**Background**

Builders of dispensing, marking and light drilling machines need a ready-made straight axis to feed a tool or workpiece. The buyer supplies these machine builders from stock, and they fit the axis into their own frames. It wants a motor-driven ball screw linear stage with end-of-travel signals. Drivers and controllers stay with the machine builder.

**Goals**

- Working travel of 250 mm between the end signals, with room to stop beyond each.
- Payload of 25 kg on a horizontal axis, centred on the load holes.
- Working thrust of 670 N at the load face up to 40 mm/s, and travel at 80 mm/s.
- Repeatability of 0.05 mm.
- Strokes of 600 to 1000 mm to order, with as few changed pieces as possible.

**Constraints**

- At most 500 mm long, 65 mm wide and 85 mm high. Sensors and their cables may take 70 mm more on one long side.
- At most 3 kg.
- Motor face to NEMA 23: pilot 38.1 mm, four holes on a 47.14 mm square. The buyer's customers keep such motors as spares.
- The load is held by four M4 screws on a 25 mm square.
- Customers' frames are flat, but their bolt positions differ. The stage must bolt down anywhere along its length.
- Cabinets supply 24 V DC, and their inputs take NPN signals.
- Dry indoor air with light dust, without coolant or chips.
- 1,500 stages a year, at a works cost of at most €150.
- The maker is a small machining shop that assembles by hand. Tooling for this product may cost €5,000 in all.

The designer's answer:

**What the brief asks of the axis**

The hard cases are thrust, the tilt that it puts on the guide, and alignment by a shop without costly fixtures. Stopping is easy: from 80 mm/s within 5 mm takes 0.08² / (2 × 0.005) = 0.64 m/s², or 16 N for 25 kg and about 40 N for the turning rotor and screw.

**Thrust, speed and length**

1. **Motor in line with the screw.** A motor folded back beside the screw would shorten the stage, but needs a belt, two pulleys and a tensioner. In line, the length is 63 for motor and plate, 55.65 to the carriage at its near stop, 260.35 of travel, 68 of carriage and 9 of end plate: 456 mm. That fits in 500, so the belt goes.

2. **A stepper of 0.95 N m and a 12 x 4 screw.** I count on half the holding torque up to half speed. At 90 % efficiency, a 4 mm lead gives 0.475 × 2π × 0.9 / 0.004 = 670 N. A 10 mm lead would give only 270 N. The price of the fine lead is 1200 rpm at 80 mm/s, where a quarter of the torque is left, about 335 N. A full step is 4 / 200 = 0.02 mm. A servo would notice a lost position, but costs an encoder and a dearer driver.

3. **One fixed bearing and one floating.** A stall at full torque gives 1340 N. A double-row angular contact bearing, 8 x 22 x 11, takes it at the motor end and bears 3.4 kN along the axis at rest, 2.5 times the stall. A deep-groove bearing has end play, which would come straight off the repeatability. Here the 8.005 journal closes the bearing's small clearance. The inner ring sits between the screw's shoulder and a lock nut, so no thrust reaches coupling or motor. The far end runs in a 608, free to slide as the screw warms.

**Guide and tilt**

4. **One size 12 rail under the screw.** Two such rails beside the screw would lower the load, but two 27 mm blocks and a 22 mm nut make 76 mm, more than the 65 allowed, and the second rail costs money.

5. **A low load face and a long block.** The face lies 15.5 above the screw. Thrust there tilts the block by 670 × 0.0155 = 10.4 N m. The payload's centre lies 10.5 mm from the block's middle and adds 245 × 0.0105 = 2.6. The sum is 13.0 N m. A standard block bears 13.7 at rest, which leaves slightly less than the payload's weight needs. The long one bears 36; it costs more, and makes carriage, base and screw 8 mm longer.

6. **A milled carriage, 68 x 40 x 30, in 6061-T6.** A bore of 22.02 pilots the nut. The four long block screws pass behind the nut. The pocket leaves 0.15 each side of the block, so the carriage can find the screw's line before it is tightened.

**Alignment without fixtures**

7. **An extruded base, 40 x 20, in 6063-T6.** A drilled bar would suit only one customer's bolt pattern. Slots along the underside suit all, and the tooling sum goes to an extrusion die. Other strokes change only base, rail and screw.

8. **One set-up for everything that must line up.** Rail seat, support pad and a 39 mm spigot for the motor plate are milled together. The far end plate has no fixed place: its 5.8 holes let the far bearing position it round M5 screws.

9. **A support that takes both thrust and tilt.** A stall 25.2 above the pad makes 33.8 N m. Two foot screws, 6.5 from the toe, would put 2.6 kN each on the slot lips. A third screw from below, 17.5 from the toe, can hold that tilt with 1.9 kN. One dowel carries the thrust and lets the support turn square to the screw.

10. **A cup over the fixed bearing.** The support holds 7 mm of the ring and a 7075-T6 retainer the rest. The cup is 24.4 across and passes inside the heads of the nut's screws, 25 across, so it costs no travel. Those heads stop on its flange.

**End signals**

11. **Two inductive NPN switches on the rear side.** They touch nothing and slide along the base's side slot. A steel flag 3.42 thick passes at 2 mm. The nut's flange stays 4.42 away, beyond the switches' nominal 4 mm range, but tolerance can stretch that to 1.21 × 4 = 4.84. If a switch sees its narrow edge, the flag must be thicker. Each trips 5 mm before its hard stop.

**Making, at 1,500 a year**

- Base: sawn from the extrusion, milled, drilled and tapped.
- Plates, support, carriage and retainer: milled from flat bar, black anodised. Casting dies would exceed the tooling sum. A laser then marks the carriage's front side HORIZONTAL USE ONLY.
- Flag and switch brackets: laser-cut S235 sheet, zinc plated; the brackets have one bend.
- Bought: motor, screw with machined ends, rail and block, bearings, lock nut, circlip, beam coupling, switches, slot nuts and fasteners. Six spare slot nuts lie in the front slot for the user.

**Leads**

- Four motor leads leave the rear cap's underside. The switch cables run along the base to the motor end. All end bare for the cabinet's terminals, and none moves.

**Assembly and service**

1. Slide in the slot nuts, screw down the rail and run on the block.
2. On the bench, put the carriage on the nut and tighten the flange screws. Add the flag.
3. Fit dowel, fixed bearing and retainer to the support, and push this set onto the screw. Tighten the lock nut with 2.5 N m against a 4 mm key in the screw's far end, then its set screw. Add the far bearing and circlip.
4. Lower the set onto base and block. Tighten the block screws with the carriage at the support. Run it to the far end and tighten the support.
5. Fit the end plate over its bearing, then coupling, motor plate and motor.
6. Fit the switches and set their gaps and switching points.

Motor, coupling and switches come off with the stage in place. The support does not: its third screw is reached from below.

**Check against the brief**

- Travel: met, 250.35 mm between signals, with 5 mm beyond each.
- Payload: met by calculation, also together with 670 N. The tilt takes 13.0 / 36 = 36 % of the long block's rating at rest and the weight, on the same balls, 245 / 5880 = 4 % more. On a standard block they would take 95 % and 6 %. Life under both is to be tested. A tool more than 32 mm above the load face must take less thrust.
- Thrust: narrowly missed by calculation, and to be tested. The calculation gives just 670 N to 40 mm/s, with nothing in hand for the drag of seals and bearings. A stronger NEMA 23 motor must cover that drag at 600 rpm, and still run at 1200, on 24 V; it uses some of the 44 mm and 0.55 kg in hand, and its higher stall must be worked through coupling, bearing, retainer, support, end plate and guide block.
- Speed: met by calculation, 80 mm/s at 1200 rpm, with about 335 N left for drag and stopping.
- Repeatability: not shown; to be tested from both directions. The nut is not specified with preload; if its play exceeds the 0.05 asked, it needs oversize balls.
- Long strokes: met in changed pieces; speed on the longest is to be tested. For a screw of 9.8 mm root, fixed at one end and supported at the other, the handbook's limit of 80 % of whirling speed is 15.1 × 10⁷ × 9.8 / 1088² ≈ 1250 rpm at 1000 mm. That is 83 mm/s, but only 54 if the fixed bearing lets the screw tilt, with 9.7 in place of 15.1. If a 1000 mm stage cannot run at the 80 asked, does the buyer accept less on the longest strokes? For buckling the handbook allows 10 × 10⁴ × 9.8⁴ / 1020² ≈ 890 N, or 440 if the bearing tilts; against a 1340 N stall, a thicker screw or a lower current must be worked out.
- Size: met, 456 x 57 x 74 mm. Sensors and cables take about 55 more on one side.
- Mass: met by estimate, 2.45 kg, of which the motor is 0.75.
- Motor face, load holes, bolting down, 24 V and NPN: met, by a 38.15 bore with M4 threads on a 47.14 square, four M4 threads on a 25 square, two slots under all 384 mm of base, a motor for 24 V drivers, and NPN switches for 10 to 30 V.
- Surroundings: met by wipers, block seals and bearing shields; there is no cover against chips.
- Volume and tooling: the processes suit 1,500 a year; the die is not costed.
- Works cost: not costed. One rail, direct drive and catalogue parts serve it; the dearer block and motor count against it.

Weak spots of the stage as drawn:

- A full stall against something on the load face tilts the block by 1340 × 0.0155 + 2.6 = 23 N m. On the far stop it can reach 1340 × 0.0146 + 2.6 = 22 N m, if the carriage bears only at the end plate's top, and on the near stop 1340 × 0.0113 + 2.6 = 18 N m, if only the two lower screw heads bear. All three are above a standard block's rating; the long one bears them, and still would with a motor of 1.4 N m, whose stall makes 33 N m at the load face. But a full stall of the present motor against a tool more than 8 mm above that face is too much for the long block as well. Where this can happen, the driver's current must be set lower, which costs working thrust too.
- There is no encoder, so lost steps show only at the next homing.
- Nothing keeps fingers from the carriage, which can push with 1340 N. The machine builder must guard it, and the instructions must say so.
- There is no brake. Mounted upright, the load runs down when power is cut. I do not accept this, as it can crush a hand: a stage for upright use must have a motor with a spring-applied brake that closes without power, at some cost in length, mass and money. Every stage without one bears the mark on its carriage, for horizontal use only.

Open points, not yet in the model that follows:

- The stronger motor holds up every release. So do the repeatability test and a costing against €150 a stage and €5,000 of tooling.
- The brake holds up release for upright use.
- Buckling, the whirling test, and the buyer's answer if it fails, hold up only the strokes of 600 to 1000 mm.

design.py (build123d, millimetres) builds the pieces and their assembly, and ends with product, the parts list, where each made piece names the folder of its shop programs. Part 1 of 2:

FILE: design.py
"""Open ball screw linear stage, 40 mm series: NEMA 23 stepper, 12 x 4 ball screw, size 12 miniature rail, two limit switches."""

import math

from build123d import *


# Layout: x runs along the screw from the base's motor end
STROKE = 250  # between the limit switches; the custom strokes of 600 to 1000 lengthen only base, rail and screw
OVERTRAVEL = 5  # from each switch point to its hard stop
AXIS_Z = 45  # screw and motor above the floor
CARRIAGE_X = 276  # where the carriage's flange face stands
EDGE = 0.4  # edge break of the milled pieces
LEAD_IN = 0.5  # chamfer at the mouth of a seat

# Metric screws: pitch, tap drill, clearance hole, head diameter, key
PITCH = {2: 0.4, 2.5: 0.45, 3: 0.5, 4: 0.7, 5: 0.8}
TAP_DRILL = {2.5: 2.05, 3: 2.5, 4: 3.3, 5: 4.2}
CLEARANCE = {2.5: 2.9, 3: 3.4, 4: 4.5, 5: 5.5}
HEAD_D = {2: 3.8, 2.5: 4.5, 3: 5.5, 4: 7, 5: 8.5}
KEY = {2: 1.5, 2.5: 2, 3: 2.5, 4: 3, 5: 4}
DRILL_ANGLE = 118
TAP_ROOM = 1.5  # drilled hole under a blind thread
THREAD_MOUTH = 0.15  # chamfer of a tapped hole

# Dowel ISO 2338, pressed into the support and a slip fit in the base
DOWEL_D, DOWEL_L = 4, 10
DOWEL_PRESS, DOWEL_SLIP = 3.98, 4.02
DOWEL_DRILL, DOWEL_MOUTH = 3.8, 0.3
DOWEL_ROOM = 1  # drilled hole under a reamed one

# Base: 20 series profile 20 x 40, slot 6
BASE_L, BASE_W, BASE_H, BASE_R = STROKE + 134, 40, 20, 1.5
SLOT_Y, SLOT_Z = 10, BASE_H / 2
SLOT_OPEN, SLOT_LIP = 6.2, 1.8
SLOT_W, SLOT_WALL, SLOT_DEPTH, SLOT_R = 11, 1.6, 6.1, 0.4  # room under the lips
VOID_W, VOID_H, VOID_R = 12.2, 7, 2  # leaves a land for the rail's threads
CORE_M, CORE_THREAD = 5, 15
SEAT_W, SEAT_DEPTH, SEAT_R = 12.05, 0.5, 5  # skimmed seat that locates the rail
PAD_L, PAD_Z = 43, BASE_H - 0.2  # skimmed with the rail seat; support and motor plate take their height from it
SPIGOT_L, SPIGOT_W, SPIGOT_R = 1.5, 39, 7  # the motor end, milled with the rail seat, enters the motor plate

# Miniature profile rail, size 12, with a long block. The block bears 36 N m of pitch at rest:
# rated thrust on the load face and the payload ask 13.0, and a full stall there 23. A standard block bears only 13.7.
RAIL_X, RAIL_Z = 56, BASE_H - SEAT_DEPTH
RAIL_L, RAIL_W, RAIL_H = STROKE + 74, 12, 8
RAIL_END, RAIL_PITCH, RAIL_LEAD_IN = 12, 25, 0.6
RAIL_M, RAIL_HOLE, RAIL_CBORE, RAIL_SINK = 3, 3.5, 6, 4.5
RAIL_HOLES = [RAIL_END + k * RAIL_PITCH for k in range(int((RAIL_L - 2 * RAIL_END) / RAIL_PITCH) + 1)]
BLOCK_W, BLOCK_H, BLOCK_GAP, BLOCK_L = 27, 13, 3, 32.4
BLOCK_HOLES, BLOCK_M, BLOCK_THREAD = (20, 20), 3, 3.5
BLOCK_PLAY = 0.25  # round the rail
BLOCK_CAP, BLOCK_SEAL, BLOCK_STEP = 5, 1.5, 0.3
BALL_D, TRACK_R = 2.38, 1.28  # 3/32 inch balls in block and nut
TRACK_Y, TRACK_Z = 6.3, 5.5
RETURN_R, BLOCK_BALLS = 2.2, 30
SEAL_M, SEAL_SCREW_L, SEAL_THREAD, SEAL_SCREWS = 2, 10, 4.5, [(-4.5, 10.5), (4.5, 10.5)]  # hold cap and seal on the block

# Plates
PLATE_T, PLATE_R, PLATE_FOOT_R = 9, 3, 0.5
PLATE_LIFT = 0.5  # their lower edges stay clear of the table
PLATE_HOLE, PLATE_CBORE, PLATE_SINK = 5.8, 9.5, 5.2  # room round the screws for the end plate to find the screw's line
SOCKET_W, SOCKET_RELIEF, SOCKET_MOUTH = SPIGOT_W + 0.05, 3.5, 0.3  # takes the base's spigot
MOTOR_PLATE_W, MOTOR_PLATE_H = 57, 74
PILOT_BORE = 38.15  # NEMA 23 pilot
MOTOR_M = 4
END_PLATE_W, END_PLATE_H = 42, 60
FLOATING_BORE = 22.02  # bearing 608, its outer ring free to slide

# Support of the fixed bearing
SUPPORT_X, SUPPORT_W, SUPPORT_H = 33, 38, 39
SUPPORT_AXIS = AXIS_Z - PAD_Z
FOOT_L, FOOT_T, FOOT_R = 13, 8, 2
FOOT_SCREW_X, FOOT_M, FOOT_CBORE, FOOT_SINK = -FOOT_L / 2, 4, 7.5, 5
FOOT_DOWEL_X = -2.5  # one pin takes the thrust, and lets the support square itself to the screw
HEEL_X, HEEL_THREAD, HEEL_ACCESS = PLATE_T / 2, 7, 7.3  # a screw from below takes the thrust's tilt off the slots' lips
SHOULDER_BORE, SHOULDER_T = 19, 2  # the bearing's outer ring stops here

# Floating bearing 608
BEARING_BORE, BEARING_D, BEARING_W = 8, 22, 7
INNER_RING_D, SHIELD_BORE, SHIELD_D, SHIELD_SINK, RING_EDGE = 12.1, 12.7, 19.2, 0.5, 0.3
FLOATING_SINK = 0.4  # the carriage stops on the end plate, clear of the floating ring
CIRCLIP_T, CIRCLIP_GROOVE, CIRCLIP_SLOT = 0.8, 7.6, 0.9  # DIN 471 8 x 0.8
CIRCLIP_B, CIRCLIP_LUG, CIRCLIP_WIDE, CIRCLIP_GAP, CIRCLIP_HOLE = 1.5, 3.2, 2.4, 1.8, 1.2

# Fixed bearing 30/8, double-row angular contact, with the 608's diameters. It bears 3.4 kN along the axis at rest, 2.5 times a stall;
# its tight journal closes the C2 clearance of 0.01, so the screw has no end play
FIXED_X, FIXED_W = SUPPORT_X + SHOULDER_T, 11
FIXED_SEAT_L = PLATE_T - SHOULDER_T
RETAINER_GAP = 0.15  # more than the ring's width tolerance, so that the retainer always clamps it
RETAINER_X = SUPPORT_X + PLATE_T + RETAINER_GAP
RETAINER_W, RETAINER_H, RETAINER_T, RETAINER_R = 35, 26, 1.5, 5
CUP_D, CUP_BORE, CUP_LIP, CUP_EDGE, CUP_MOUTH = 24.4, 22.05, 1.4, 0.8, 0.3  # passes inside the heads of the nut's screws
CUP_DEPTH = FIXED_X + FIXED_W - RETAINER_X
RETAINER_M, RETAINER_THREAD = 2.5, 5.4
RETAINER_HOLES = (28, 11.6)  # the heads pass between the nut's screws

# Lock nut M8 x 1 of the size 8 screw supports, locked by a set screw with a brass tip
LOCK_PITCH, LOCK_NUT_AF, LOCK_NUT_D, LOCK_NUT_L, LOCK_NOSE_D, LOCK_NOSE_L = 1, 14, 17.5, 6.5, 12, 1
LOCK_SCREW_M, LOCK_SCREW_L, LOCK_SCREW_Z = 3, 4, 4
LOCK_TIP_D, LOCK_TIP_OUT, LOCK_TIP_IN = 1.4, 0.7, 0.8

# Ball screw 12 x 4, right hand, and its flanged nut
SCREW_D, LEAD, BALL_CIRCLE = 12, 4, 12.4
SCREW_X = FIXED_X + FIXED_W  # its shoulder on the fixed bearing
SCREW_L = BASE_L + FLOATING_SINK - SCREW_X
JOURNAL_D, JOURNAL_L = 8.005, FIXED_W - 1  # 8 k5, ground, tight in both bearings
LOCK_THREAD_L, DRIVE_END_L, FAR_JOURNAL_L = 7.7, 7.7, PLATE_T - FLOATING_SINK
HOLD_KEY, HOLD_DEPTH = 4, 4  # a key in the far end holds the screw against the lock nut
NUT_D, NUT_L, NUT_BORE = 22, 27, 12.8  # SFU1204 with the 22 g6 body, 35 long
FLANGE_D, FLANGE_FLATS, FLANGE_T = 42, 30, 8
FLANGE_CIRCLE, FLANGE_M, FLANGE_ANGLES = 32, 4, (0, 45, 135, 180, 225, 315)
FLANGE_HOLES = [(FLANGE_CIRCLE / 2 * math.cos(math.radians(a)), FLANGE_CIRCLE / 2 * math.sin(math.radians(a))) for a in FLANGE_ANGLES]
WIPER_D, WIPER_T, WIPER_BORE, WIPER_PROUD = 17, 4.5, 12.2, 1
WIPER_Z = (-FLANGE_T - WIPER_PROUD, NUT_L - WIPER_T)
WIPER_M, WIPER_SCREW_IN = 2.5, 2.2
GREASE_ANGLE, GREASE_M, GREASE_DEPTH, GREASE_WAY = 202.5, 5, 6, 2
DEFLECTOR_D, DEFLECTOR_ANGLES, NUT_BALLS, BALL_LIFT = 9, (90, 210, 330), 16, 1.15  # three one-turn circuits

# Carriage
CARRIAGE_L, CARRIAGE_W, CARRIAGE_H, CARRIAGE_R = 68, 40, 30, 0.5
CARRIAGE_TOP = 15.5  # load face above the screw
CARRIAGE_BOTTOM = CARRIAGE_TOP - CARRIAGE_H
NUT_SEAT, NUT_SEAT_L, SCREW_WAY = 22.02, 27.5, 14  # bored H7, the pilot of the SFU1204 nut
FLANGE_THREAD = 9.2
BLOCK_X = 40.5  # the block's middle behind the flange face
BLOCK_TOP = RAIL_Z + BLOCK_H - AXIS_Z
POCKET_X, POCKET_W, POCKET_R = 14, 27.3, 3.5  # takes the size 12 block, with room for the carriage to find the screw's line
BLOCK_CBORE, BLOCK_SINK = 6, 6
LOAD_X, LOAD_SQUARE, LOAD_M, LOAD_THREAD = 30, 25, 4, 8
SIDE_X, SIDE_Z, SIDE_M = 30, (-4, 6), 3
SIDE_THREAD, SIDE_ROOM = 5.5, 1

# Steel flag on the carriage's rear side; it stands so far out that the switches see neither carriage nor nut
FLAG_W, FLAG_H, FLAG_T, FLAG_R = 18, 26, 3.42, 2
SUNK_HEAD_D, FLAG_SINK_D = 6.72, 6.9  # ISO 10642 M3, its head just under the face

# Beam coupling 20 x 25
COUPLING_D, COUPLING_L = 20, 25
COUPLING_X = SCREW_X - JOURNAL_L - LOCK_THREAD_L - COUPLING_L  # its hub stops on the drive end's shoulder, far enough out for the lock nut's spanner and key
COUPLING_TURN = 135  # how its clamp slits stand
BEAM_PITCH, BEAM_TURNS, BEAM_CUT = 1.7, 5, 0.45
BEAM_BORE = 7.5
CLAMP_M, CLAMP_SLIT, CLAMP_CBORE, CLAMP_OFFSET, CLAMP_SEAT = 2.5, 0.8, 5, 6.2, 2.6
CLAMP_Z = (4.5, COUPLING_L - 4.5)

# Stepper motor, NEMA 23
MOTOR_S, MOTOR_R, MOTOR_FLANGE = 56.4, 4, 5
MOTOR_HOLES, MOTOR_HOLE, PILOT_D, PILOT_H = 47.14, 5.1, 38.1, 1.6
FRONT_CAP, STATOR_L, REAR_CAP = 10, 32, 12
MOTOR_L = FRONT_CAP + STATOR_L + REAR_CAP
FLUTE, FLUTE_R, FLUTE_EDGE = 9.2, 4.6, 1.2  # corner flutes for the mounting screws
REAR_HOLE = 10
TIE_HOLES, TIE_M, TIE_CBORE, TIE_SINK, TIE_L = (51.4, 31), 3, 6.2, 3.4, 48
SHAFT_D, SHAFT_L, SHAFT_FLAT, SHAFT_FLAT_L = 6.35, 21, 0.5, 15
YOKE_BORE, STATOR_BORE, SHOE_D, SHOE_W, POLE_W, POLES, POLE_TEETH = 49, 31, 35, 10, 6, 8, 5
COIL_FROM, COIL_TO, COIL_T = 18, 22.5, 3
COIL_ROOM, BOSS_D = 4, 27  # recess and bearing boss in each cap
ROTOR_D, ROTOR_TEETH, TOOTH_GAP, TOOTH_DEPTH = 30.7, 50, 1, 0.8
MAGNET_D, MAGNET_T, ROTOR_HUB, ROTOR_L = 28, 3, 11, 30
FRONT_BEARING_Z, REAR_BEARING_Z = -8, -51
WAVE_T, WAVE_BORE = 0.8, 17
OUTLET_W, OUTLET_H, OUTLET_Z = 9, 4, -45  # grommet of the leads
LEAD_D, STRAND_D, STRIPPED = 1.5, 0.9, 6

# Slot nuts M4 for the 20 series slot
SLOT_NUT_L, SLOT_NUT_W, SLOT_NUT_T, SLOT_NUT_BEVEL = 9, 10, 3.6, 2.1
SLOT_NUT_NECK, SLOT_NUT_RIB, SLOT_NUT_M = 5.9, 1, 4
SLOT_NUT_BALL, SLOT_NUT_BALL_X, SLOT_NUT_PRESS = 2, 3.3, 0.03  # sprung ball on the slot's floor
SPARE_NUTS, SPARE_PITCH = 6, 9.4  # lie in the front slot, for the user's fittings

# Inductive limit switches and their brackets
SWITCH_W, SWITCH_H, SWITCH_L, SWITCH_R = 18, 18, 36, 1
SWITCH_HEAD, SWITCH_SLOPE, SWITCH_TAIL = 16, 7, 11
SWITCH_SLOT_Y, SWITCH_SLOT_L, SWITCH_M = 29, 7, 3
SWITCH_MARK_D, SWITCH_MARK_DEPTH = 11, 0.2  # sensing face
LAMP_D, LAMP_H, BOOT_D, BOOT_L, CABLE_D, CORE_D = 4, 1, 9, 2.5, 4, 1.3
SWITCH_GAP = 2  # to the flag, with the screws in the middle of their slots; steel is surely sensed to 3.2
SWITCH_BACK = FLAG_T + SWITCH_GAP  # from the side of base and carriage
BRACKET_T, BRACKET_BEND_R, BRACKET_R = 1.9, 2, 2
BRACKET_SHELF, BRACKET_LEG, BRACKET_DROP, BRACKET_PITCH = 39, 25, 20, 10
BRACKET_Z = SLOT_Z + BRACKET_DROP
NUT_AF, NUT_H, NUT_HEX_H, NUT_COLLAR_D = 5.5, 4, 2.4, 5.2  # ISO 10511 M3
WASHER_D, WASHER_T, WASHER_SPLIT = 7, 1.2, 0.25  # DIN 7980 M4, square in section

# Travel: the nut's screw heads meet the retainer, the carriage meets the end plate
NEAR_STOP = RETAINER_X + RETAINER_T + FLANGE_M + FLANGE_T - CARRIAGE_X
FAR_STOP = BASE_L - CARRIAGE_L - CARRIAGE_X
HOME, FAR_LIMIT = NEAR_STOP + OVERTRAVEL, FAR_STOP - OVERTRAVEL
SWITCH_X = (CARRIAGE_X + HOME + SIDE_X - FLAG_W / 2, CARRIAGE_X + FAR_LIMIT + SIDE_X + FLAG_W / 2)  # each trips when the flag covers half its face, and slides either way in the rear slot

# Drive: half the holding torque is rated up to about half speed; at top speed a quarter is left
HOLDING_TORQUE, SCREW_EFFICIENCY, TOP_RPM, PAYLOAD_KG = 0.95, 0.9, 1200, 25
PEAK_THRUST = round(HOLDING_TORQUE * 2 * math.pi * SCREW_EFFICIENCY / (LEAD / 1000), -1)

UP = (Align.CENTER, Align.CENTER, Align.MIN)
DOWN = (Align.CENTER, Align.CENTER, Align.MAX)


def facing(at, normal, x_dir=None):
    """A place on a face: its z points out of the metal."""
    return Location(Plane(at, x_dir=x_dir, z_dir=normal))


def along(x, y=0, z=AXIS_Z, way=1):
    """A place whose z runs along the stage, toward the far end or (way = -1) the motor, and whose y points up."""
    return facing((x, y, z), (way, 0, 0), (0, way, 0))


def corners(size, centre=(0, 0)):
    """The four corners of a hole pattern, going round."""
    return [(centre[0] + u * size[0] / 2, centre[1] + v * size[1] / 2) for u, v in ((-1, -1), (1, -1), (1, 1), (-1, 1))]


def point_length(d):
    return d / 2 / math.tan(math.radians(DRILL_ANGLE / 2))


def blind_hole(d, depth, drill, room, mouth):
    """What a tapped or reamed blind hole takes away, from z = 0 down: mouth chamfer, finished length, drilled rest and point."""
    with BuildPart() as hole:
        with BuildSketch(Plane.XZ):
            with BuildLine():
                Polyline((0, 0), (d / 2 + mouth, 0), (d / 2, -mouth), (d / 2, -depth), (drill / 2, -depth), (drill / 2, -depth - room), (0, -depth - room - point_length(drill)), close=True)
            make_face()
        revolve(axis=Axis.Z)
    return hole.part


def tapped_hole(m, depth, room=TAP_ROOM):
    return blind_hole(m, depth, TAP_DRILL[m], room, THREAD_MOUTH)


def ball_track():
    """One turn of the ball thread's groove, rising from z = 0 on +x."""
    with BuildPart() as track:
        with BuildLine() as path:
            Helix(LEAD, LEAD, BALL_CIRCLE / 2)
        with BuildSketch(Plane.XZ):
            with Locations((BALL_CIRCLE / 2, 0)):
                Circle(TRACK_R)
        sweep(path=path.line, is_frenet=True)
    return track.part


# ---------------------------------------------------------------- made pieces


def base_outline():
    """The corners of the extruded section as (y, z, radius), going round: a slot, a corner, a slot."""
    neck, room = SLOT_OPEN / 2, SLOT_W / 2
    floor = room - (SLOT_DEPTH - SLOT_LIP - SLOT_WALL)
    flank = [(neck, 0), (neck, SLOT_LIP), (room, SLOT_LIP), (room, SLOT_LIP + SLOT_WALL), (floor, SLOT_DEPTH)]
    slot = [*[(-u, v) for u, v in flank], *reversed(flank)]
    half = [
        *[(y + u, v, SLOT_R) for y in (-SLOT_Y, SLOT_Y) for u, v in slot],
        (BASE_W / 2, 0, BASE_R),
        *[(BASE_W / 2 - v, SLOT_Z + u, SLOT_R) for u, v in slot],
        (BASE_W / 2, BASE_H, BASE_R),
    ]
    return half + [(-y, BASE_H - z, r) for y, z, r in half]


def base_section():
    with BuildSketch() as section:
        Polygon(*[(y, z) for y, z, _ in base_outline()], align=None)
        for radius in (BASE_R, SLOT_R):
            fillet([v for v in section.vertices() if any(r == radius and math.hypot(v.X - y, v.Y - z) < 1e-6 for y, z, r in base_outline())], radius)
        with Locations((0, SLOT_Z)):
            RectangleRounded(VOID_W, VOID_H, VOID_R, mode=Mode.SUBTRACT)
        with Locations((-SLOT_Y, SLOT_Z), (SLOT_Y, SLOT_Z)):
            Circle(TAP_DRILL[CORE_M] / 2, mode=Mode.SUBTRACT)
    return section.sketch


def make_base():
    with BuildPart() as base:
        with BuildSketch(Plane.YZ.offset(-SPIGOT_L)):
            add(base_section())
        extrude(amount=SPIGOT_L + BASE_L)
        with Locations((-SPIGOT_L, 0, PAD_Z)):  # pad
            Box(SPIGOT_L + PAD_L, BASE_W, BASE_H, align=(Align.MIN, Align.CENTER, Align.MIN), mode=Mode.SUBTRACT)
        with BuildSketch():  # the spigot's flanks, with the cutter's run-out
            with Locations((0, SPIGOT_W / 2 + SPIGOT_R), (0, -SPIGOT_W / 2 - SPIGOT_R)):
                SlotCenterPoint((-SPIGOT_L, 0), (0, 0), 2 * SPIGOT_R)
        extrude(amount=BASE_H, mode=Mode.SUBTRACT)
        with BuildSketch(Plane.XY.offset(RAIL_Z)):  # rail seat, open at the far end
            with Locations((RAIL_X - SEAT_R, 0)):
                RectangleRounded(BASE_L, SEAT_W, SEAT_R, align=(Align.MIN, Align.CENTER))
        extrude(amount=SEAT_DEPTH, mode=Mode.SUBTRACT)
        with Locations(*[(RAIL_X + x, 0, RAIL_Z) for x in RAIL_HOLES]):  # tapped through into the void
            CounterSinkHole(RAIL_M / 2, RAIL_M / 2 + THREAD_MOUTH, RAIL_Z - SLOT_Z, 90)
        with Locations((SUPPORT_X + FOOT_DOWEL_X, 0, PAD_Z)):
            CounterSinkHole(DOWEL_SLIP / 2, DOWEL_SLIP / 2 + DOWEL_MOUTH, PAD_Z - SLOT_Z, 90)
        with Locations((SUPPORT_X + HEEL_X, 0, 0)):  # the heel screw's head bears on the void's ceiling
            Cylinder(CLEARANCE[FOOT_M] / 2, BASE_H, align=UP, mode=Mode.SUBTRACT)
            Cylinder(HEEL_ACCESS / 2, SLOT_Z, align=UP, mode=Mode.SUBTRACT)
        for x, way in ((-SPIGOT_L, -1), (BASE_L, 1)):
            with Locations(*[along(x, y, SLOT_Z, way) for y in (-SLOT_Y, SLOT_Y)]):
                Cylinder(CORE_M / 2, CORE_THREAD, align=DOWN, mode=Mode.SUBTRACT)
    return base.part


PLATE_SCREWS = [(y, SLOT_Z - AXIS_Z) for y in (-SLOT_Y, SLOT_Y)]


def cross_plate(width, height, bore):
    """A plate on an end of the base: origin on the screw's axis, the face against the base on z = 0."""
    with BuildPart() as plate:
        with BuildSketch() as outline:
            with Locations((0, PLATE_LIFT - AXIS_Z)):
                Rectangle(width, height - PLATE_LIFT, align=(Align.CENTER, Align.MIN))
            fillet(outline.vertices().group_by(Axis.Y)[-1], PLATE_R)
            fillet(outline.vertices().group_by(Axis.Y)[0], PLATE_FOOT_R)
        extrude(amount=-PLATE_T)
        chamfer(plate.faces().filter_by(Plane.XY).edges(), EDGE)
        Hole(bore / 2)
        chamfer(plate.edges(Select.LAST).filter_by(GeomType.CIRCLE), LEAD_IN)
        with Locations(*[facing((x, y, -PLATE_T), (0, 0, -1)) for x, y in PLATE_SCREWS]):
            CounterBoreHole(PLATE_HOLE / 2, PLATE_CBORE / 2, PLATE_SINK)
    return plate.part


def spigot_socket():
    """Open below and relieved in its corners: the flanks centre the motor plate, the upper wall gives its height and keeps it upright."""
    with BuildPart() as socket:
        with BuildSketch():
            with Locations((0, PAD_Z - AXIS_Z)):
                Rectangle(SOCKET_W, BASE_H + PLATE_R, align=(Align.CENTER, Align.MAX))
                with GridLocations(SOCKET_W - SOCKET_RELIEF, 0, 2, 1):
                    Circle(SOCKET_RELIEF / 2)
        extrude(amount=-SPIGOT_L)
    return socket.part


def make_motor_plate():
    with BuildPart() as plate:
        add(cross_plate(MOTOR_PLATE_W, MOTOR_PLATE_H, PILOT_BORE))
        add(spigot_socket(), mode=Mode.SUBTRACT)
        chamfer([e for e in plate.edges().group_by(Axis.Z)[-1] if abs(e.center().X) < SOCKET_W / 2 + EDGE and 2 * EDGE + PLATE_LIFT < e.center().Y + AXIS_Z < PAD_Z + SOCKET_RELIEF], SOCKET_MOUTH)
        with GridLocations(MOTOR_HOLES, MOTOR_HOLES, 2, 2):  # NEMA 23 screw square, tapped through
            CounterSinkHole(MOTOR_M / 2, MOTOR_M / 2 + THREAD_MOUTH, None, 90)
    return plate.part


def make_end_plate():
    with BuildPart() as plate:
        add(cross_plate(END_PLATE_W, END_PLATE_H, FLOATING_BORE))
    return plate.part


def make_support():
    """Origin under the upright's motor side; the foot points to -x."""
    with BuildPart() as support:
        with BuildSketch(Plane.YZ) as upright:
            Rectangle(SUPPORT_W, SUPPORT_H, align=(Align.CENTER, Align.MIN))
            fillet(upright.vertices().group_by(Axis.Y)[-1], PLATE_R)
        extrude(amount=PLATE_T)
        chamfer(support.faces().sort_by(Axis.X)[-1].edges(), EDGE)
        Box(FOOT_L, SUPPORT_W, FOOT_T, align=(Align.MAX, Align.CENTER, Align.MIN))
        fillet(support.faces().sort_by(Axis.X)[0].edges().sort_by(Axis.Z)[-1], FOOT_R)
        with Locations(along(PLATE_T, 0, SUPPORT_AXIS)):  # seat of the bearing 30/8
            CounterBoreHole(SHOULDER_BORE / 2, BEARING_D / 2, FIXED_SEAT_L)
            CounterSinkHole(SHOULDER_BORE / 2, BEARING_D / 2 + LEAD_IN, None, 90)
            with GridLocations(*RETAINER_HOLES, 2, 2):
                add(tapped_hole(RETAINER_M, RETAINER_THREAD), mode=Mode.SUBTRACT)
        with Locations(along(0, 0, SUPPORT_AXIS, -1)):
            CounterSinkHole(SHOULDER_BORE / 2, SHOULDER_BORE / 2 + LEAD_IN, PLATE_T, 90)
        with Locations(*[(FOOT_SCREW_X, y, FOOT_T) for y in (-SLOT_Y, SLOT_Y)]):
            CounterBoreHole(CLEARANCE[FOOT_M] / 2, FOOT_CBORE / 2, FOOT_SINK, FOOT_T)
        with Locations(facing((FOOT_DOWEL_X, 0, 0), (0, 0, -1))):
            add(blind_hole(DOWEL_PRESS, DOWEL_L / 2, DOWEL_DRILL, DOWEL_ROOM, DOWEL_MOUTH), mode=Mode.SUBTRACT)
        with Locations(facing((HEEL_X, 0, 0), (0, 0, -1))):
            add(tapped_hole(FOOT_M, HEEL_THREAD), mode=Mode.SUBTRACT)
    return support.part


def make_carriage():
    """Origin on the screw's axis, in the face that takes the nut's flange."""
    with BuildPart() as carriage:
        with BuildSketch(Plane.XY.offset(CARRIAGE_TOP)):
            RectangleRounded(CARRIAGE_L, CARRIAGE_W, CARRIAGE_R, align=(Align.MIN, Align.CENTER))
        extrude(amount=-CARRIAGE_H)
        chamfer(carriage.faces().filter_by(Plane.XY).edges(), EDGE)
        with BuildSketch(Plane.XY.offset(BLOCK_TOP)):  # pocket for the guide block, open at the far end
            with Locations((POCKET_X, 0)):
                RectangleRounded(CARRIAGE_L, POCKET_W, POCKET_R, align=(Align.MIN, Align.CENTER))
        extrude(amount=CARRIAGE_BOTTOM - BLOCK_TOP, mode=Mode.SUBTRACT)
        with Locations(along(0, 0, 0, -1)):
            CounterBoreHole(SCREW_WAY / 2, NUT_SEAT / 2, NUT_SEAT_L)
            CounterSinkHole(SCREW_WAY / 2, NUT_SEAT / 2 + LEAD_IN, None, 90)
            with Locations(*FLANGE_HOLES):
                add(tapped_hole(FLANGE_M, FLANGE_THREAD), mode=Mode.SUBTRACT)
        with Locations((BLOCK_X, 0, CARRIAGE_TOP)):
            with GridLocations(*BLOCK_HOLES, 2, 2):
                CounterBoreHole(CLEARANCE[BLOCK_M] / 2, BLOCK_CBORE / 2, BLOCK_SINK)
        with Locations((LOAD_X, 0, CARRIAGE_TOP)):  # the user's load
            with GridLocations(LOAD_SQUARE, LOAD_SQUARE, 2, 2):
                add(tapped_hole(LOAD_M, LOAD_THREAD), mode=Mode.SUBTRACT)
        with Locations(*[facing((SIDE_X, side * CARRIAGE_W / 2, z), (0, side, 0)) for side in (-1, 1) for z in SIDE_Z]):  # the flag fits either side
            add(tapped_hole(SIDE_M, SIDE_THREAD, SIDE_ROOM), mode=Mode.SUBTRACT)
    return carriage.part


def make_retainer():
    """A flanged cup over the fixed bearing. Its lip bears on the outer ring alone; 0.25 N m on its screws outweighs a stall."""
    with BuildPart() as retainer:
        with BuildSketch():
            RectangleRounded(RETAINER_W, RETAINER_H, RETAINER_R)
            with GridLocations(*RETAINER_HOLES, 2, 2):
                Circle(CLEARANCE[RETAINER_M] / 2, mode=Mode.SUBTRACT)
        extrude(amount=RETAINER_T)
        Cylinder(CUP_D / 2, CUP_DEPTH + CUP_LIP, align=UP)
        chamfer(retainer.edges().sort_by(Axis.Z)[-1], CUP_EDGE)
        with Locations(facing((0, 0, 0), (0, 0, -1))):
            CounterBoreHole(SHOULDER_BORE / 2, CUP_BORE / 2, CUP_DEPTH)
            CounterSinkHole(SHOULDER_BORE / 2, CUP_BORE / 2 + CUP_MOUTH, None, 90)
    return retainer.part


def make_flag():
    """The face against the carriage lies on z = 0, the screw's height on y = 0."""
    with BuildPart() as flag:
        with BuildSketch():
            RectangleRounded(FLAG_W, FLAG_H, FLAG_R)
        extrude(amount=FLAG_T)
        with Locations(*[(0, z, FLAG_T) for z in SIDE_Z]):
            CounterSinkHole(CLEARANCE[SIDE_M] / 2, FLAG_SINK_D / 2, None, 90)
    return flag.part


def make_switch_bracket():
    """The leg's outside lies on y = 0, the shelf's top on z = 0."""
    with BuildPart() as bracket:
        with BuildSketch(Plane.YZ) as angle:
            with BuildLine():
                Polyline((0, 0), (BRACKET_SHELF, 0), (BRACKET_SHELF, -BRACKET_T), (BRACKET_T, -BRACKET_T), (BRACKET_T, -BRACKET_LEG), (0, -BRACKET_LEG), close=True)
            make_face()
            fillet(angle.vertices().sort_by_distance((BRACKET_T, -BRACKET_T, 0))[0], BRACKET_BEND_R)
            fillet([v for v in angle.vertices() if abs(v.X) + abs(v.Y) < 1e-6], BRACKET_BEND_R + BRACKET_T)
        extrude(amount=SWITCH_W / 2, both=True)
        fillet(bracket.edges().filter_by(Axis.Z).group_by(Axis.Y)[-1] + bracket.edges().filter_by(Axis.Y).group_by(Axis.Z)[0], BRACKET_R)
        for x in (-BRACKET_PITCH / 2, BRACKET_PITCH / 2):
            with Locations((x, SWITCH_BACK + SWITCH_SLOT_Y, 0)):
                Hole(CLEARANCE[SWITCH_M] / 2, BRACKET_T)
            with Locations(facing((x, BRACKET_T, -BRACKET_DROP), (0, 1, 0))):
                Hole(CLEARANCE[SLOT_NUT_M] / 2, BRACKET_T)
    return bracket.part


# ---------------------------------------------------------------- bought: ball screw and nut


def make_ball_screw():
    """The shoulder for the fixed bearing lies on z = 0."""
    with BuildPart() as screw:
        Cylinder(SCREW_D / 2, SCREW_L, align=UP, rotation=(0, 0, 90))
        with Locations(*[(0, 0, k * LEAD) for k in range(-1, int(SCREW_L / LEAD) + 2)]):
            add(ball_track(), mode=Mode.SUBTRACT)
        add(screw_ends())
    return screw.part


def screw_ends():
    with BuildPart() as ends:
        Cylinder(JOURNAL_D / 2, JOURNAL_L, align=DOWN)
        Cylinder(BEARING_BORE / 2, JOURNAL_L + LOCK_THREAD_L, align=DOWN)
        Cylinder(SHAFT_D / 2, JOURNAL_L + LOCK_THREAD_L + DRIVE_END_L, align=DOWN)
        with Locations((0, 0, SCREW_L)):
            Cylinder(JOURNAL_D / 2, FAR_JOURNAL_L, align=UP)
        rims = ends.edges().filter_by(GeomType.CIRCLE).sort_by(Axis.Z)
        chamfer([rims[0], rims[-1]], RING_EDGE)
        with BuildSketch(Plane.XY.offset(SCREW_L + BEARING_W)):  # circlip groove
            Circle(BEARING_BORE)
            Circle(CIRCLIP_GROOVE / 2, mode=Mode.SUBTRACT)
        extrude(amount=CIRCLIP_SLOT, mode=Mode.SUBTRACT)
        add(key_socket(HOLD_KEY, SCREW_L + FAR_JOURNAL_L, HOLD_DEPTH), mode=Mode.SUBTRACT)
    return ends.part


def radial(angle, r, z):
    """A place on the outside of a round piece."""
    return Rot(0, 0, angle) * facing((r, 0, z), (1, 0, 0), (0, 1, 0))


# Each circuit's return lies over a crest of the thread
CIRCUITS = [Location((0, 0, LEAD * (angle / 360 + k + 1.5)), angle) for k, angle in enumerate(DEFLECTOR_ANGLES)]
WIPER_SCREWS = [radial(90, WIPER_D / 2 + WIPER_M, z) for z in (WIPER_SCREW_IN - FLANGE_T, NUT_L - WIPER_SCREW_IN)]
GREASE_PORT = radial(GREASE_ANGLE, FLANGE_D / 2, -FLANGE_T / 2)


def make_ball_nut():
    """The flange seats with its face on z = 0."""
    with BuildPart() as nut:
        with BuildSketch():
            Circle(FLANGE_D / 2)
            Rectangle(FLANGE_D, FLANGE_FLATS, mode=Mode.INTERSECT)
        extrude(amount=-FLANGE_T)
        Cylinder(NUT_D / 2, NUT_L, align=UP)
        chamfer(nut.edges().group_by(Axis.Z)[0] + nut.edges().group_by(Axis.Z)[-1], LEAD_IN)
        with Locations(*FLANGE_HOLES):
            Hole(CLEARANCE[FLANGE_M] / 2)
        with Locations(Location((0, 0, 0), 45)):
            Hole(NUT_BORE / 2)
        with Locations(*[(0, 0, k * LEAD) for k in range(-2, int(NUT_L / LEAD) + 1)]):
            add(ball_track(), mode=Mode.SUBTRACT)
        with Locations(*[(0, 0, z) for z in WIPER_Z]):
            Cylinder(WIPER_D / 2, WIPER_T, align=UP, mode=Mode.SUBTRACT)
        with Locations(*WIPER_SCREWS):
            Cylinder(WIPER_M / 2, FLANGE_FLATS - WIPER_D, mode=Mode.SUBTRACT)
        with Locations(*[place * radial(0, 0, 0) for place in CIRCUITS]):
            Cylinder(DEFLECTOR_D / 2, NUT_D, align=UP, mode=Mode.SUBTRACT)
        with Locations(GREASE_PORT):
            CounterBoreHole(GREASE_WAY / 2, GREASE_M / 2, GREASE_DEPTH, FLANGE_D / 2)
    return nut.part


def circuit_points():
    """Where one circuit's balls lie: three quarters of a turn in the groove, then back over the crest on +x."""
    points = []
    for k in range(NUT_BALLS):
        angle = (k * 360 / NUT_BALLS + 180) % 360 - 180
        if abs(angle) < 45:
            r, z = BALL_CIRCLE / 2 + BALL_LIFT, -3 * LEAD * angle / 360
        else:
            r, z = BALL_CIRCLE / 2, LEAD * (angle % 360 / 360 - 0.5)
        points.append((r * math.cos(math.radians(angle)), r * math.sin(math.radians(angle)), z))
    return points


def make_nut_balls():
    with BuildPart() as balls:
        with Locations(*circuit_points()):
            Sphere(BALL_D / 2)
    return balls.part


def make_nut_deflector():
    with BuildPart() as plug:
        with Locations(radial(0, 0, 0)):
            Cylinder(DEFLECTOR_D / 2, NUT_D, align=UP)
        with BuildSketch():
            Circle(NUT_D / 2 - 0.1)
            Circle(NUT_BORE / 2, mode=Mode.SUBTRACT)
        extrude(amount=DEFLECTOR_D, both=True, mode=Mode.INTERSECT)
        for point in circuit_points():
            with Locations(point):
                Sphere(TRACK_R + 0.15, mode=Mode.SUBTRACT)
    return plug.part


def ring(outside, bore, height, edge=0.0):
    with BuildPart() as part:
        Cylinder(outside / 2, height, align=UP)
        Hole(bore / 2)
        if edge:
            chamfer(part.edges().filter_by(GeomType.CIRCLE), edge)
    return part.part


def make_nut_wiper():
    return ring(WIPER_D, WIPER_BORE, WIPER_T, RING_EDGE)


# ---------------------------------------------------------------- bought: rail and guide block


def rail_section(play=0.0):
    with BuildSketch() as section:
        Rectangle(RAIL_W + 2 * play, RAIL_H + play, align=(Align.CENTER, Align.MIN))
        chamfer(section.vertices().group_by(Axis.Y)[-1], EDGE)
    return section.sketch


def make_rail():
    with BuildPart() as rail:
        with BuildSketch(Plane.YZ):
            add(rail_section())
            with Locations((-TRACK_Y, TRACK_Z), (TRACK_Y, TRACK_Z)):
                Circle(TRACK_R, mode=Mode.SUBTRACT)
                Rectangle(2 * TRACK_R + EDGE, EDGE, mode=Mode.SUBTRACT)  # relief for the block's retaining wire
        extrude(amount=RAIL_L)
        with BuildSketch() as plan:  # lead-in for the block at both ends
            Rectangle(RAIL_L, RAIL_W, align=(Align.MIN, Align.CENTER))
            chamfer(plan.vertices(), RAIL_LEAD_IN)
        extrude(amount=RAIL_H, mode=Mode.INTERSECT)
        with Locations(*[(x, 0, RAIL_H) for x in RAIL_HOLES]):
            CounterBoreHole(RAIL_HOLE / 2, RAIL_CBORE / 2, RAIL_SINK)
    return rail.part


def block_slice(start, length, step, play):
    """A length of the block's section astride the rail."""
    with BuildPart() as part:
        with BuildSketch(Plane.YZ.offset(start)) as section:
            with Locations((0, BLOCK_GAP)):
                Rectangle(BLOCK_W - 2 * step, BLOCK_H - BLOCK_GAP - step, align=(Align.CENTER, Align.MIN))
            chamfer(section.vertices(), BLOCK_STEP)
            add(rail_section(play), mode=Mode.SUBTRACT)
        extrude(amount=length)
        with Locations(*[along(way * BLOCK_L / 2, y, z, way) * Pos(0, 0, -SEAL_THREAD) for way in (-1, 1) for y, z in SEAL_SCREWS]):
            Cylinder(SEAL_M / 2, BLOCK_L, align=UP, mode=Mode.SUBTRACT)
    return part.part


def make_guide_block():
    with BuildPart() as block:
        add(block_slice(-BLOCK_L / 2, BLOCK_L, 0, BLOCK_PLAY))
        with Locations(*[along(0, side * y, TRACK_Z) for side in (-1, 1) for y in (TRACK_Y, TRACK_Y + 2 * RETURN_R)]):  # tracks and return bores
            Hole(TRACK_R)
        with Locations((0, 0, BLOCK_H)):
            with GridLocations(*BLOCK_HOLES, 2, 2):
                Hole(BLOCK_M / 2, BLOCK_THREAD)
    return block.part


def make_block_cap():
    with BuildPart() as cap:
        add(block_slice(BLOCK_L / 2, BLOCK_CAP, BLOCK_STEP, BLOCK_PLAY))
        with Locations(*[Location((BLOCK_L / 2, side * (TRACK_Y + RETURN_R), TRACK_Z), 180) for side in (-1, 1)]):  # ball turns
            Torus(RETURN_R, TRACK_R, mode=Mode.SUBTRACT)
    return cap.part


def make_block_seal():
    return block_slice(BLOCK_L / 2 + BLOCK_CAP, BLOCK_SEAL, BLOCK_STEP, BLOCK_PLAY / 2)


def make_block_balls():
    with BuildSketch(Plane.XY.offset(TRACK_Z)) as loop:
        with Locations((0, TRACK_Y + RETURN_R)):
            SlotCenterToCenter(BLOCK_L, 2 * RETURN_R)
    with BuildPart() as balls:
        with Locations(*[loop.sketch.wire().position_at(k / BLOCK_BALLS) for k in range(BLOCK_BALLS)]):
            Sphere(BALL_D / 2)
    return balls.part


# ---------------------------------------------------------------- bought: stepper motor (flange face on z = 0, shaft toward +z, leads toward -y)


def motor_slice(top, length):
    """A length of the fluted body, with the tie screws' holes."""
    with BuildPart() as part:
        with BuildSketch(Plane.XY.offset(top)) as section:
            Rectangle(MOTOR_S, MOTOR_S)
            with GridLocations(MOTOR_S, MOTOR_S, 2, 2):
                RectangleRounded(2 * FLUTE, 2 * FLUTE, FLUTE_R, mode=Mode.SUBTRACT)
            fillet([v for v in section.vertices() if max(abs(v.X), abs(v.Y)) > MOTOR_S / 2 - 1e-6], FLUTE_EDGE)
            with GridLocations(*TIE_HOLES, 2, 2):
                Circle(TIE_M / 2, mode=Mode.SUBTRACT)
        extrude(amount=-length)
    return part.part


def make_motor_front_cap():
    with BuildPart() as cap:
        with BuildSketch():
            RectangleRounded(MOTOR_S, MOTOR_S, MOTOR_R)
            with GridLocations(MOTOR_HOLES, MOTOR_HOLES, 2, 2):
                Circle(MOTOR_HOLE / 2, mode=Mode.SUBTRACT)
        extrude(amount=-MOTOR_FLANGE)
        add(motor_slice(-MOTOR_FLANGE, FRONT_CAP - MOTOR_FLANGE))
        Cylinder(PILOT_D / 2, PILOT_H, align=UP)
        chamfer(cap.edges().sort_by(Axis.Z)[-1], RING_EDGE)
        with GridLocations(*TIE_HOLES, 2, 2):
            CounterBoreHole(CLEARANCE[TIE_M] / 2, TIE_CBORE / 2, TIE_SINK)
        with Locations((0, 0, -FRONT_CAP)):
            add(ring(YOKE_BORE, BOSS_D, COIL_ROOM), mode=Mode.SUBTRACT)
            Cylinder(BEARING_D / 2, FRONT_CAP + FRONT_BEARING_Z + BEARING_W, align=UP, mode=Mode.SUBTRACT)
        Hole(INNER_RING_D / 2 + 1)
    return cap.part


def make_motor_rear_cap():
    with BuildPart() as cap:
        add(motor_slice(REAR_CAP - MOTOR_L, REAR_CAP))
        chamfer(cap.faces().sort_by(Axis.Z)[0].outer_wire().edges(), EDGE)
        with Locations((0, 0, REAR_CAP - MOTOR_L - COIL_ROOM)):
            add(ring(YOKE_BORE, BOSS_D, COIL_ROOM), mode=Mode.SUBTRACT)
        with Locations((0, 0, REAR_BEARING_Z - WAVE_T)):
            Cylinder(BEARING_D / 2, REAR_CAP, align=UP, mode=Mode.SUBTRACT)
        Hole(REAR_HOLE / 2)
        with Locations((0, -MOTOR_S / 2, OUTLET_Z)):
            Box(OUTLET_W, MOTOR_S - YOKE_BORE + 2, OUTLET_H, mode=Mode.SUBTRACT)
    return cap.part


def make_motor_stator():
    with BuildPart() as stator:
        add(motor_slice(-FRONT_CAP, STATOR_L))
        Hole(YOKE_BORE / 2)
        with BuildSketch(Plane.XY.offset(-FRONT_CAP)):  # eight toothed poles
            with PolarLocations(SHOE_D / 2, POLES):
                Rectangle(POLE_W, SHOE_W)
            Circle(SHOE_D / 2, mode=Mode.INTERSECT)
            with PolarLocations(SHOE_D / 2 - 1, POLES):
                Rectangle((YOKE_BORE - SHOE_D) / 2 + 2, POLE_W, align=(Align.MIN, Align.CENTER))
            Circle(STATOR_BORE / 2, mode=Mode.SUBTRACT)
            gaps = [pole * 360 / POLES + (k - POLE_TEETH / 2) * 360 / ROTOR_TEETH for pole in range(POLES) for k in range(1, POLE_TEETH)]
            with Locations(*[Rot(0, 0, a) * Pos(STATOR_BORE / 2, 0) for a in gaps]):
                Rectangle(2 * TOOTH_DEPTH, TOOTH_GAP, mode=Mode.SUBTRACT)
        extrude(amount=-STATOR_L)
    return stator.part


def make_motor_coil():
    with BuildPart() as coil:
        with BuildSketch(Plane.YZ.offset(COIL_FROM)):
            with Locations((0, -FRONT_CAP - STATOR_L / 2)):
                RectangleRounded(POLE_W + 2 * COIL_T, STATOR_L + 2 * COIL_T, COIL_T)
                Rectangle(POLE_W, STATOR_L, mode=Mode.SUBTRACT)
        extrude(amount=COIL_TO - COIL_FROM)
    return coil.part


def make_motor_rotor():
    """Shaft and two toothed cups, half a tooth apart."""
    with BuildPart() as rotor:
        Cylinder(SHAFT_D / 2, SHAFT_L, align=UP)
        chamfer(rotor.edges().sort_by(Axis.Z)[-1], RING_EDGE)
        with Locations((0, SHAFT_D / 2, SHAFT_L)):
            Box(SHAFT_D, 2 * SHAFT_FLAT, SHAFT_FLAT_L, align=DOWN, mode=Mode.SUBTRACT)
        Cylinder(BEARING_BORE / 2, -REAR_BEARING_Z, align=DOWN)
        with Locations((0, 0, FRONT_BEARING_Z)):
            Cylinder(ROTOR_HUB / 2, FRONT_BEARING_Z - REAR_BEARING_Z - BEARING_W, align=DOWN)
        for way, start in ((1, 0), (-1, 180 / ROTOR_TEETH)):
            with BuildSketch(Plane.XY.offset(-FRONT_CAP - STATOR_L / 2 + way * MAGNET_T / 2)):
                Circle(ROTOR_D / 2)
                with PolarLocations(ROTOR_D / 2, ROTOR_TEETH, start):
                    Rectangle(2 * TOOTH_DEPTH, TOOTH_GAP, mode=Mode.SUBTRACT)
            extrude(amount=way * (ROTOR_L - MAGNET_T) / 2)
    return rotor.part


def make_motor_magnet():
    return ring(MAGNET_D, ROTOR_HUB, MAGNET_T)


def make_motor_wave_washer():
    return ring(BEARING_D - 0.4, WAVE_BORE, WAVE_T)


LEAD_X = [(k - 1.5) * (LEAD_D + 0.3) for k in range(4)]


def make_motor_grommet():
    with BuildPart() as grommet:
        with BuildSketch(Plane.XZ.offset(YOKE_BORE / 2)):
            with Locations((0, OUTLET_Z)):
                Rectangle(OUTLET_W, OUTLET_H)
            with Locations(*[(x, OUTLET_Z) for x in LEAD_X]):
                Circle(LEAD_D / 2 + 0.05, mode=Mode.SUBTRACT)
        extrude(amount=(MOTOR_S - YOKE_BORE) / 2 + 1)
    return grommet.part


# ---------------------------------------------------------------- bought: coupling, bearings, switches, fasteners

CLAMP_SCREWS = [facing((CLAMP_OFFSET, CLAMP_SEAT, z), (0, 1, 0)) for z in CLAMP_Z]


def make_coupling():
    """One piece: a helical beam between two clamp hubs, which are slit toward +x."""
    hub = (COUPLING_L - BEAM_TURNS * BEAM_PITCH) / 2
    with BuildPart() as turn:
        with BuildLine() as path:
            Helix(BEAM_PITCH, BEAM_PITCH, COUPLING_D / 2)
        with BuildSketch(Plane.XZ):
            with Locations((SHAFT_D / 2, 0)):
                Rectangle(COUPLING_D / 2, BEAM_CUT, align=(Align.MIN, Align.CENTER))
        sweep(path=path.line, is_frenet=True)
    with BuildPart() as coupling:
        with Locations(Location((0, 0, 0), 200)):
            add(ring(COUPLING_D, SHAFT_D, COUPLING_L, RING_EDGE))
        with Locations(Location((0, 0, COUPLING_L / 2), 200)):
            Cylinder(BEAM_BORE / 2, COUPLING_L - 2 * hub + 2 * BEAM_CUT, mode=Mode.SUBTRACT)
        for k in range(BEAM_TURNS):
            with Locations((0, 0, hub + k * BEAM_PITCH)):
                add(turn.part, mode=Mode.SUBTRACT)
        with Locations((COUPLING_D / 2, 0, 0), (COUPLING_D / 2, 0, COUPLING_L)):
            Box(COUPLING_D, CLAMP_SLIT, 2 * (hub + BEAM_CUT), mode=Mode.SUBTRACT)
        with Locations(*CLAMP_SCREWS):
            Cylinder(CLAMP_CBORE / 2, COUPLING_D, align=UP, mode=Mode.SUBTRACT)
            Cylinder(CLEARANCE[CLAMP_M] / 2, CLAMP_SEAT, align=DOWN, mode=Mode.SUBTRACT)
            Cylinder(CLAMP_M / 2, COUPLING_D, align=DOWN, mode=Mode.SUBTRACT)
    return coupling.part


def shielded(bore, width=BEARING_W):
    """A bearing of 22 from that bore outward, its shields sunk into both faces."""
    with BuildPart() as bearing:
        add(ring(BEARING_D, bore, width, RING_EDGE))
        with Locations((0, 0, 0), (0, 0, width - SHIELD_SINK)):
            add(ring(SHIELD_D, INNER_RING_D, SHIELD_SINK), mode=Mode.SUBTRACT)
    return bearing.part


def make_outer_ring():
    return shielded(SHIELD_BORE)


def make_inner_ring():
    return ring(INNER_RING_D, BEARING_BORE, BEARING_W, RING_EDGE)


def make_fixed_outer_ring():
    return shielded(SHIELD_BORE, FIXED_W)


def make_fixed_inner_ring():
    return ring(INNER_RING_D, BEARING_BORE, FIXED_W, RING_EDGE)


LOCK_SCREW = radial(45, BEARING_BORE / 2, LOCK_SCREW_Z)


def make_lock_nut():
    """Square with turned corners; the nose on z = 0 bears on the inner ring, and the set screw's hole lies in a corner."""
    with BuildPart() as nut:
        with BuildSketch(Plane.XY.offset(LOCK_NOSE_L)):
            Rectangle(LOCK_NUT_AF, LOCK_NUT_AF)
            Circle(LOCK_NUT_D / 2, mode=Mode.INTERSECT)
        extrude(amount=LOCK_NUT_L - LOCK_NOSE_L)
        Cylinder(LOCK_NOSE_D / 2, LOCK_NOSE_L, align=UP)
        Hole(BEARING_BORE / 2)
        chamfer(nut.edges(Select.LAST).filter_by(GeomType.CIRCLE), RING_EDGE)
        with Locations(LOCK_SCREW):
            Cylinder(LOCK_SCREW_M / 2, LOCK_NUT_AF, mode=Mode.SUBTRACT)
    return nut.part


def make_lock_screw():
    """The end of its brass tip lies on z = 0."""
    with BuildPart() as screw:
        with Locations((0, 0, LOCK_SCREW_L)):
            add(make_set_screw(LOCK_SCREW_M, LOCK_SCREW_L - LOCK_TIP_OUT))
        add(make_lock_screw_tip(), mode=Mode.SUBTRACT)
    return screw.part


def make_lock_screw_tip():
    with BuildPart() as tip:
        Cylinder(LOCK_TIP_D / 2, LOCK_TIP_OUT + LOCK_TIP_IN, align=UP)
    return tip.part


def make_motor_bearing():
    return shielded(BEARING_BORE + 0.04)

def make_circlip():
    inner, across = CIRCLIP_GROOVE / 2, (CIRCLIP_GAP + CIRCLIP_WIDE) / 2
    with BuildPart() as clip:
        with BuildSketch():
            with Locations((0, 0.2 * CIRCLIP_B)):
                Circle(inner + 0.8 * CIRCLIP_B)
            with Locations((-across, -0.6 * inner), (across, -0.6 * inner)):
                Rectangle(CIRCLIP_WIDE, inner + CIRCLIP_LUG, align=(Align.CENTER, Align.MAX))
            Circle(inner + CIRCLIP_LUG, mode=Mode.INTERSECT)
            Circle(inner, mode=Mode.SUBTRACT)
            Rectangle(CIRCLIP_GAP, inner + 2 * CIRCLIP_LUG, align=(Align.CENTER, Align.MAX), mode=Mode.SUBTRACT)
            down = math.sqrt((inner + CIRCLIP_LUG - CIRCLIP_HOLE) ** 2 - across**2)
            with Locations((-across, -down), (across, -down)):
                Circle(CIRCLIP_HOLE / 2, mode=Mode.SUBTRACT)
        extrude(amount=CIRCLIP_T)
    return clip.part


LAMP_PLACE = facing((0, SWITCH_HEAD + SWITCH_SLOPE / 2, (SWITCH_H + SWITCH_TAIL) / 2), (0, SWITCH_H - SWITCH_TAIL, SWITCH_SLOPE))
BOOT_PLACE = facing((0, SWITCH_L, SWITCH_TAIL / 2), (0, 1, 0))


def make_limit_switch():
    """The sensing face lies on y = 0, the seat on z = 0."""
    with BuildPart() as switch:
        with BuildSketch(Plane.YZ):
            with BuildLine():
                Polyline((0, 0), (SWITCH_L, 0), (SWITCH_L, SWITCH_TAIL), (SWITCH_HEAD + SWITCH_SLOPE, SWITCH_TAIL), (SWITCH_HEAD, SWITCH_H), (0, SWITCH_H), close=True)
            make_face()
        extrude(amount=SWITCH_W / 2, both=True)
        fillet(switch.edges(), SWITCH_R)
        with BuildSketch():
            with Locations((-BRACKET_PITCH / 2, SWITCH_SLOT_Y), (BRACKET_PITCH / 2, SWITCH_SLOT_Y)):
                SlotOverall(SWITCH_SLOT_L, CLEARANCE[SWITCH_M], rotation=90)
        extrude(amount=SWITCH_H, mode=Mode.SUBTRACT)
        with Locations(facing((0, 0, SWITCH_H / 2), (0, -1, 0))):
            Hole(SWITCH_MARK_D / 2, SWITCH_MARK_DEPTH)
    return switch.part


def make_switch_lamp():
    with BuildPart() as lamp:
        Cylinder(LAMP_D / 2, LAMP_H, align=UP)
        fillet(lamp.edges().sort_by(Axis.Z)[-1], 0.8 * LAMP_H)
    return lamp.part


def make_switch_boot():
    with BuildPart() as boot:
        Cone(BOOT_D / 2, BOOT_D / 2 - 1, BOOT_L, align=UP)
        Hole(CABLE_D / 2)
    return boot.part


def make_slot_nut():
    """The shoulders that bear under the lips lie on z = 0; the slot runs along x."""
    with BuildPart() as nut:
        with BuildSketch(Plane.YZ) as section:
            Rectangle(SLOT_NUT_W, SLOT_NUT_T, align=(Align.CENTER, Align.MAX))
            chamfer(section.vertices().group_by(Axis.Y)[0], SLOT_NUT_BEVEL)
            Rectangle(SLOT_NUT_NECK, SLOT_NUT_RIB, align=(Align.CENTER, Align.MIN))
        extrude(amount=SLOT_NUT_L / 2, both=True)
        with Locations((SLOT_NUT_BALL_X, 0, SLOT_LIP - SLOT_DEPTH - SLOT_NUT_PRESS + SLOT_NUT_BALL / 2)):
            Sphere(SLOT_NUT_BALL / 2)
        Hole(SLOT_NUT_M / 2)
    return nut.part


def threaded_shank(m, length):
    with BuildPart() as shank:
        Cylinder(m / 2, length, align=DOWN)
        chamfer(shank.edges().sort_by(Axis.Z)[0], 0.12 * m)
    return shank.part


def key_socket(key, top, depth):
    with BuildPart() as socket:
        with BuildSketch(Plane.XY.offset(top)):
            RegularPolygon(key / 2, 6, major_radius=False)
        extrude(amount=-depth)
    return socket.part


def make_cap_screw(m, length):
    """ISO 4762"""
    with BuildPart() as screw:
        Cylinder(HEAD_D[m] / 2, m, align=UP)
        chamfer(screw.edges().sort_by(Axis.Z)[-1], 0.09 * m)
        add(threaded_shank(m, length))
        add(key_socket(KEY[m], m, 0.55 * m), mode=Mode.SUBTRACT)
    return screw.part


def make_button_screw(m, length, head=4.7, height=1.4, key=1.5):
    """ISO 7380"""
    with BuildPart() as screw:
        with BuildSketch(Plane.XZ):
            with BuildLine():
                Polyline((0.2 * head, height), (0, height), (0, 0), (head / 2, 0), (head / 2, 0.15 * height))
                RadiusArc((0.2 * head, height), (head / 2, 0.15 * height), 0.6 * head)
            make_face()
        revolve(axis=Axis.Z)
        add(threaded_shank(m, length))
        add(key_socket(key, height, 0.7 * height), mode=Mode.SUBTRACT)
    return screw.part


def make_sunk_screw(m, length, head=SUNK_HEAD_D, key=2):
    """ISO 10642"""
    with BuildPart() as screw:
        Cone(m / 2, head / 2, (head - m) / 2, align=DOWN)
        add(threaded_shank(m, length))
        add(key_socket(key, 0, 0.4 * m), mode=Mode.SUBTRACT)
    return screw.part


def make_set_screw(m, length):
    """ISO 4026"""
    with BuildPart() as screw:
        add(threaded_shank(m, length))
        add(key_socket(m / 2, 0, 0.4 * length), mode=Mode.SUBTRACT)
    return screw.part


def make_nylon_insert_nut():
    """ISO 10511"""
    with BuildPart() as nut:
        Cylinder(0.58 * NUT_AF, NUT_HEX_H, align=UP)
        chamfer(nut.edges().filter_by(GeomType.CIRCLE), 0.08 * NUT_AF)
        add(key_socket(NUT_AF, NUT_HEX_H, NUT_HEX_H), mode=Mode.INTERSECT)
        with Locations((0, 0, NUT_HEX_H)):
            Cylinder(NUT_COLLAR_D / 2, NUT_H - NUT_HEX_H, align=UP)
        fillet(nut.edges().sort_by(Axis.Z)[-1], EDGE)
        Hole(SWITCH_M / 2)
    return nut.part


def make_spring_washer():
    """DIN 7980, pressed flat"""
    with BuildPart() as washer:
        add(ring(WASHER_D, WASHER_D - 2 * WASHER_T, WASHER_T))
        with Locations(Location((WASHER_D / 2, 0, WASHER_T / 2), (30, 0, 0))):
            Box(WASHER_D / 2, WASHER_SPLIT, 4 * WASHER_T, mode=Mode.SUBTRACT)
    return washer.part


def make_dowel():
    """ISO 2338"""
    with BuildPart() as dowel:
        Cylinder(DOWEL_D / 2, DOWEL_L, align=UP)
        chamfer(dowel.edges().filter_by(GeomType.CIRCLE), 0.1 * DOWEL_D)
    return dowel.part


# ---------------------------------------------------------------- cables

LEAD_COLOURS = ("#d02a45 plastic", "#1f9a78 plastic", "black plastic", "#2440c0 plastic")
HANK_AT, HANK_R, HANK_PITCH, HANK_TURNS = (-96, 52, 8), 6, 8, 4  # the spare length of the leads, wound along y
CORE_COLOURS = ("#8a4a2a plastic", "#2440c0 plastic", "black plastic")
CABLE_BEND, CABLE_END_X = 16, -20


def cable(d, finish, points, first, last):
    """A fixed cable through points, which leaves along first and arrives along last."""
    points = [Vector(p) for p in points]
    ways = [Vector(first), *((b - p).normalized() + (p - a).normalized() for a, p, b in zip(points, points[1:], points[2:])), Vector(last)]
    return {"d": d, "finish": finish, "through": [["frame", [round(v, 2) for v in p], [round(v, 3) for v in way.normalized()]] for p, way in zip(points, ways)]}


def motor_lead(k):
    """From the winding out through the grommet, to the floor, round the hank and its bight, and on to its stripped and tinned end."""
    s, x, under = LEAD_X[k], OUTLET_Z - PLATE_T, AXIS_Z - MOTOR_S / 2
    hx, hy, hz = HANK_AT
    way = [(x, s, AXIS_Z - YOKE_BORE / 2 + 1), (x, s, under - 1.5), (x - 4, s + 7, 8), (x - 16 + s / 2, 24 + s, 2), (hx + 9 + s, hy - 12 + s / 2, 2)]
    wound = [(hx - HANK_R * math.sin(q * math.pi / 2), hy + s + q * HANK_PITCH / 4, hz - HANK_R * math.cos(q * math.pi / 2)) for q in range(1, 4 * HANK_TURNS + 1)]
    bight = [(hx - 2 + s, 94 + s / 2, 5), (hx + 2 + s, 108, 9), (hx + 14, 122 - s, 13), (hx + 23 - s, 110, 15), (hx + 15 - s, 94, 15), (hx + 13 - s, 88, 9), (hx + 16 - s, 94, 3)]
    loop = [(hx + 25 - s, 120, 5), (hx + 16 - s / 2, 140 - s, 6), (hx - 2 + s / 2, 144 - s, 3), (hx - 18 + s, 120, 1), (hx - 26 + s, 82, 1)]
    end, out = Vector(hx - 22 + 2 * s, 52 + 2 * s, 1), Vector(0.3, -1, 0).normalized()
    return [cable(LEAD_D, LEAD_COLOURS[k], way + wound + bight + loop + [end], (0, 0, -1), out), cable(STRAND_D, "tin", [end, end + out * STRIPPED], out, out)]


def switch_cables(k):
    """From switch k down to the floor and along the base to the motor, where its three cores end bare."""
    x, y, z = SWITCH_X[k], BASE_W / 2 + SWITCH_BACK + SWITCH_L, BRACKET_Z + SWITCH_TAIL / 2
    lane, floor = MOTOR_PLATE_W / 2 + CABLE_D + (1 - k) * (CABLE_D + 1), CABLE_D / 2
    way = [(x, y, z), (x, y + 4, z), (x - 3, y + 4 + CABLE_BEND, (z + floor) / 2), (x - 12, y + 3, floor + 1), (x - 45, lane, floor), (x - 60, lane, floor)]
    end = CABLE_END_X + (k - 1) * 6
    jacket = cable(CABLE_D, "black rubber", way + [(end + 8, lane, floor), (end, lane, floor)], (0, 1, 0), (-1, 0, 0))
    cores = [cable(CORE_D, colour, [(end, lane + (n - 1) * CORE_D, floor), (end - 20, lane + (n - 1) * CORE_D * 1.3, 1)], (-1, 0, 0), (-1, 0, 0)) for n, colour in enumerate(CORE_COLOURS)]
    return [jacket, *cores]


if __name__ == "__main__":
    motor = along(-PLATE_T)
    nut = along(CARRIAGE_X)
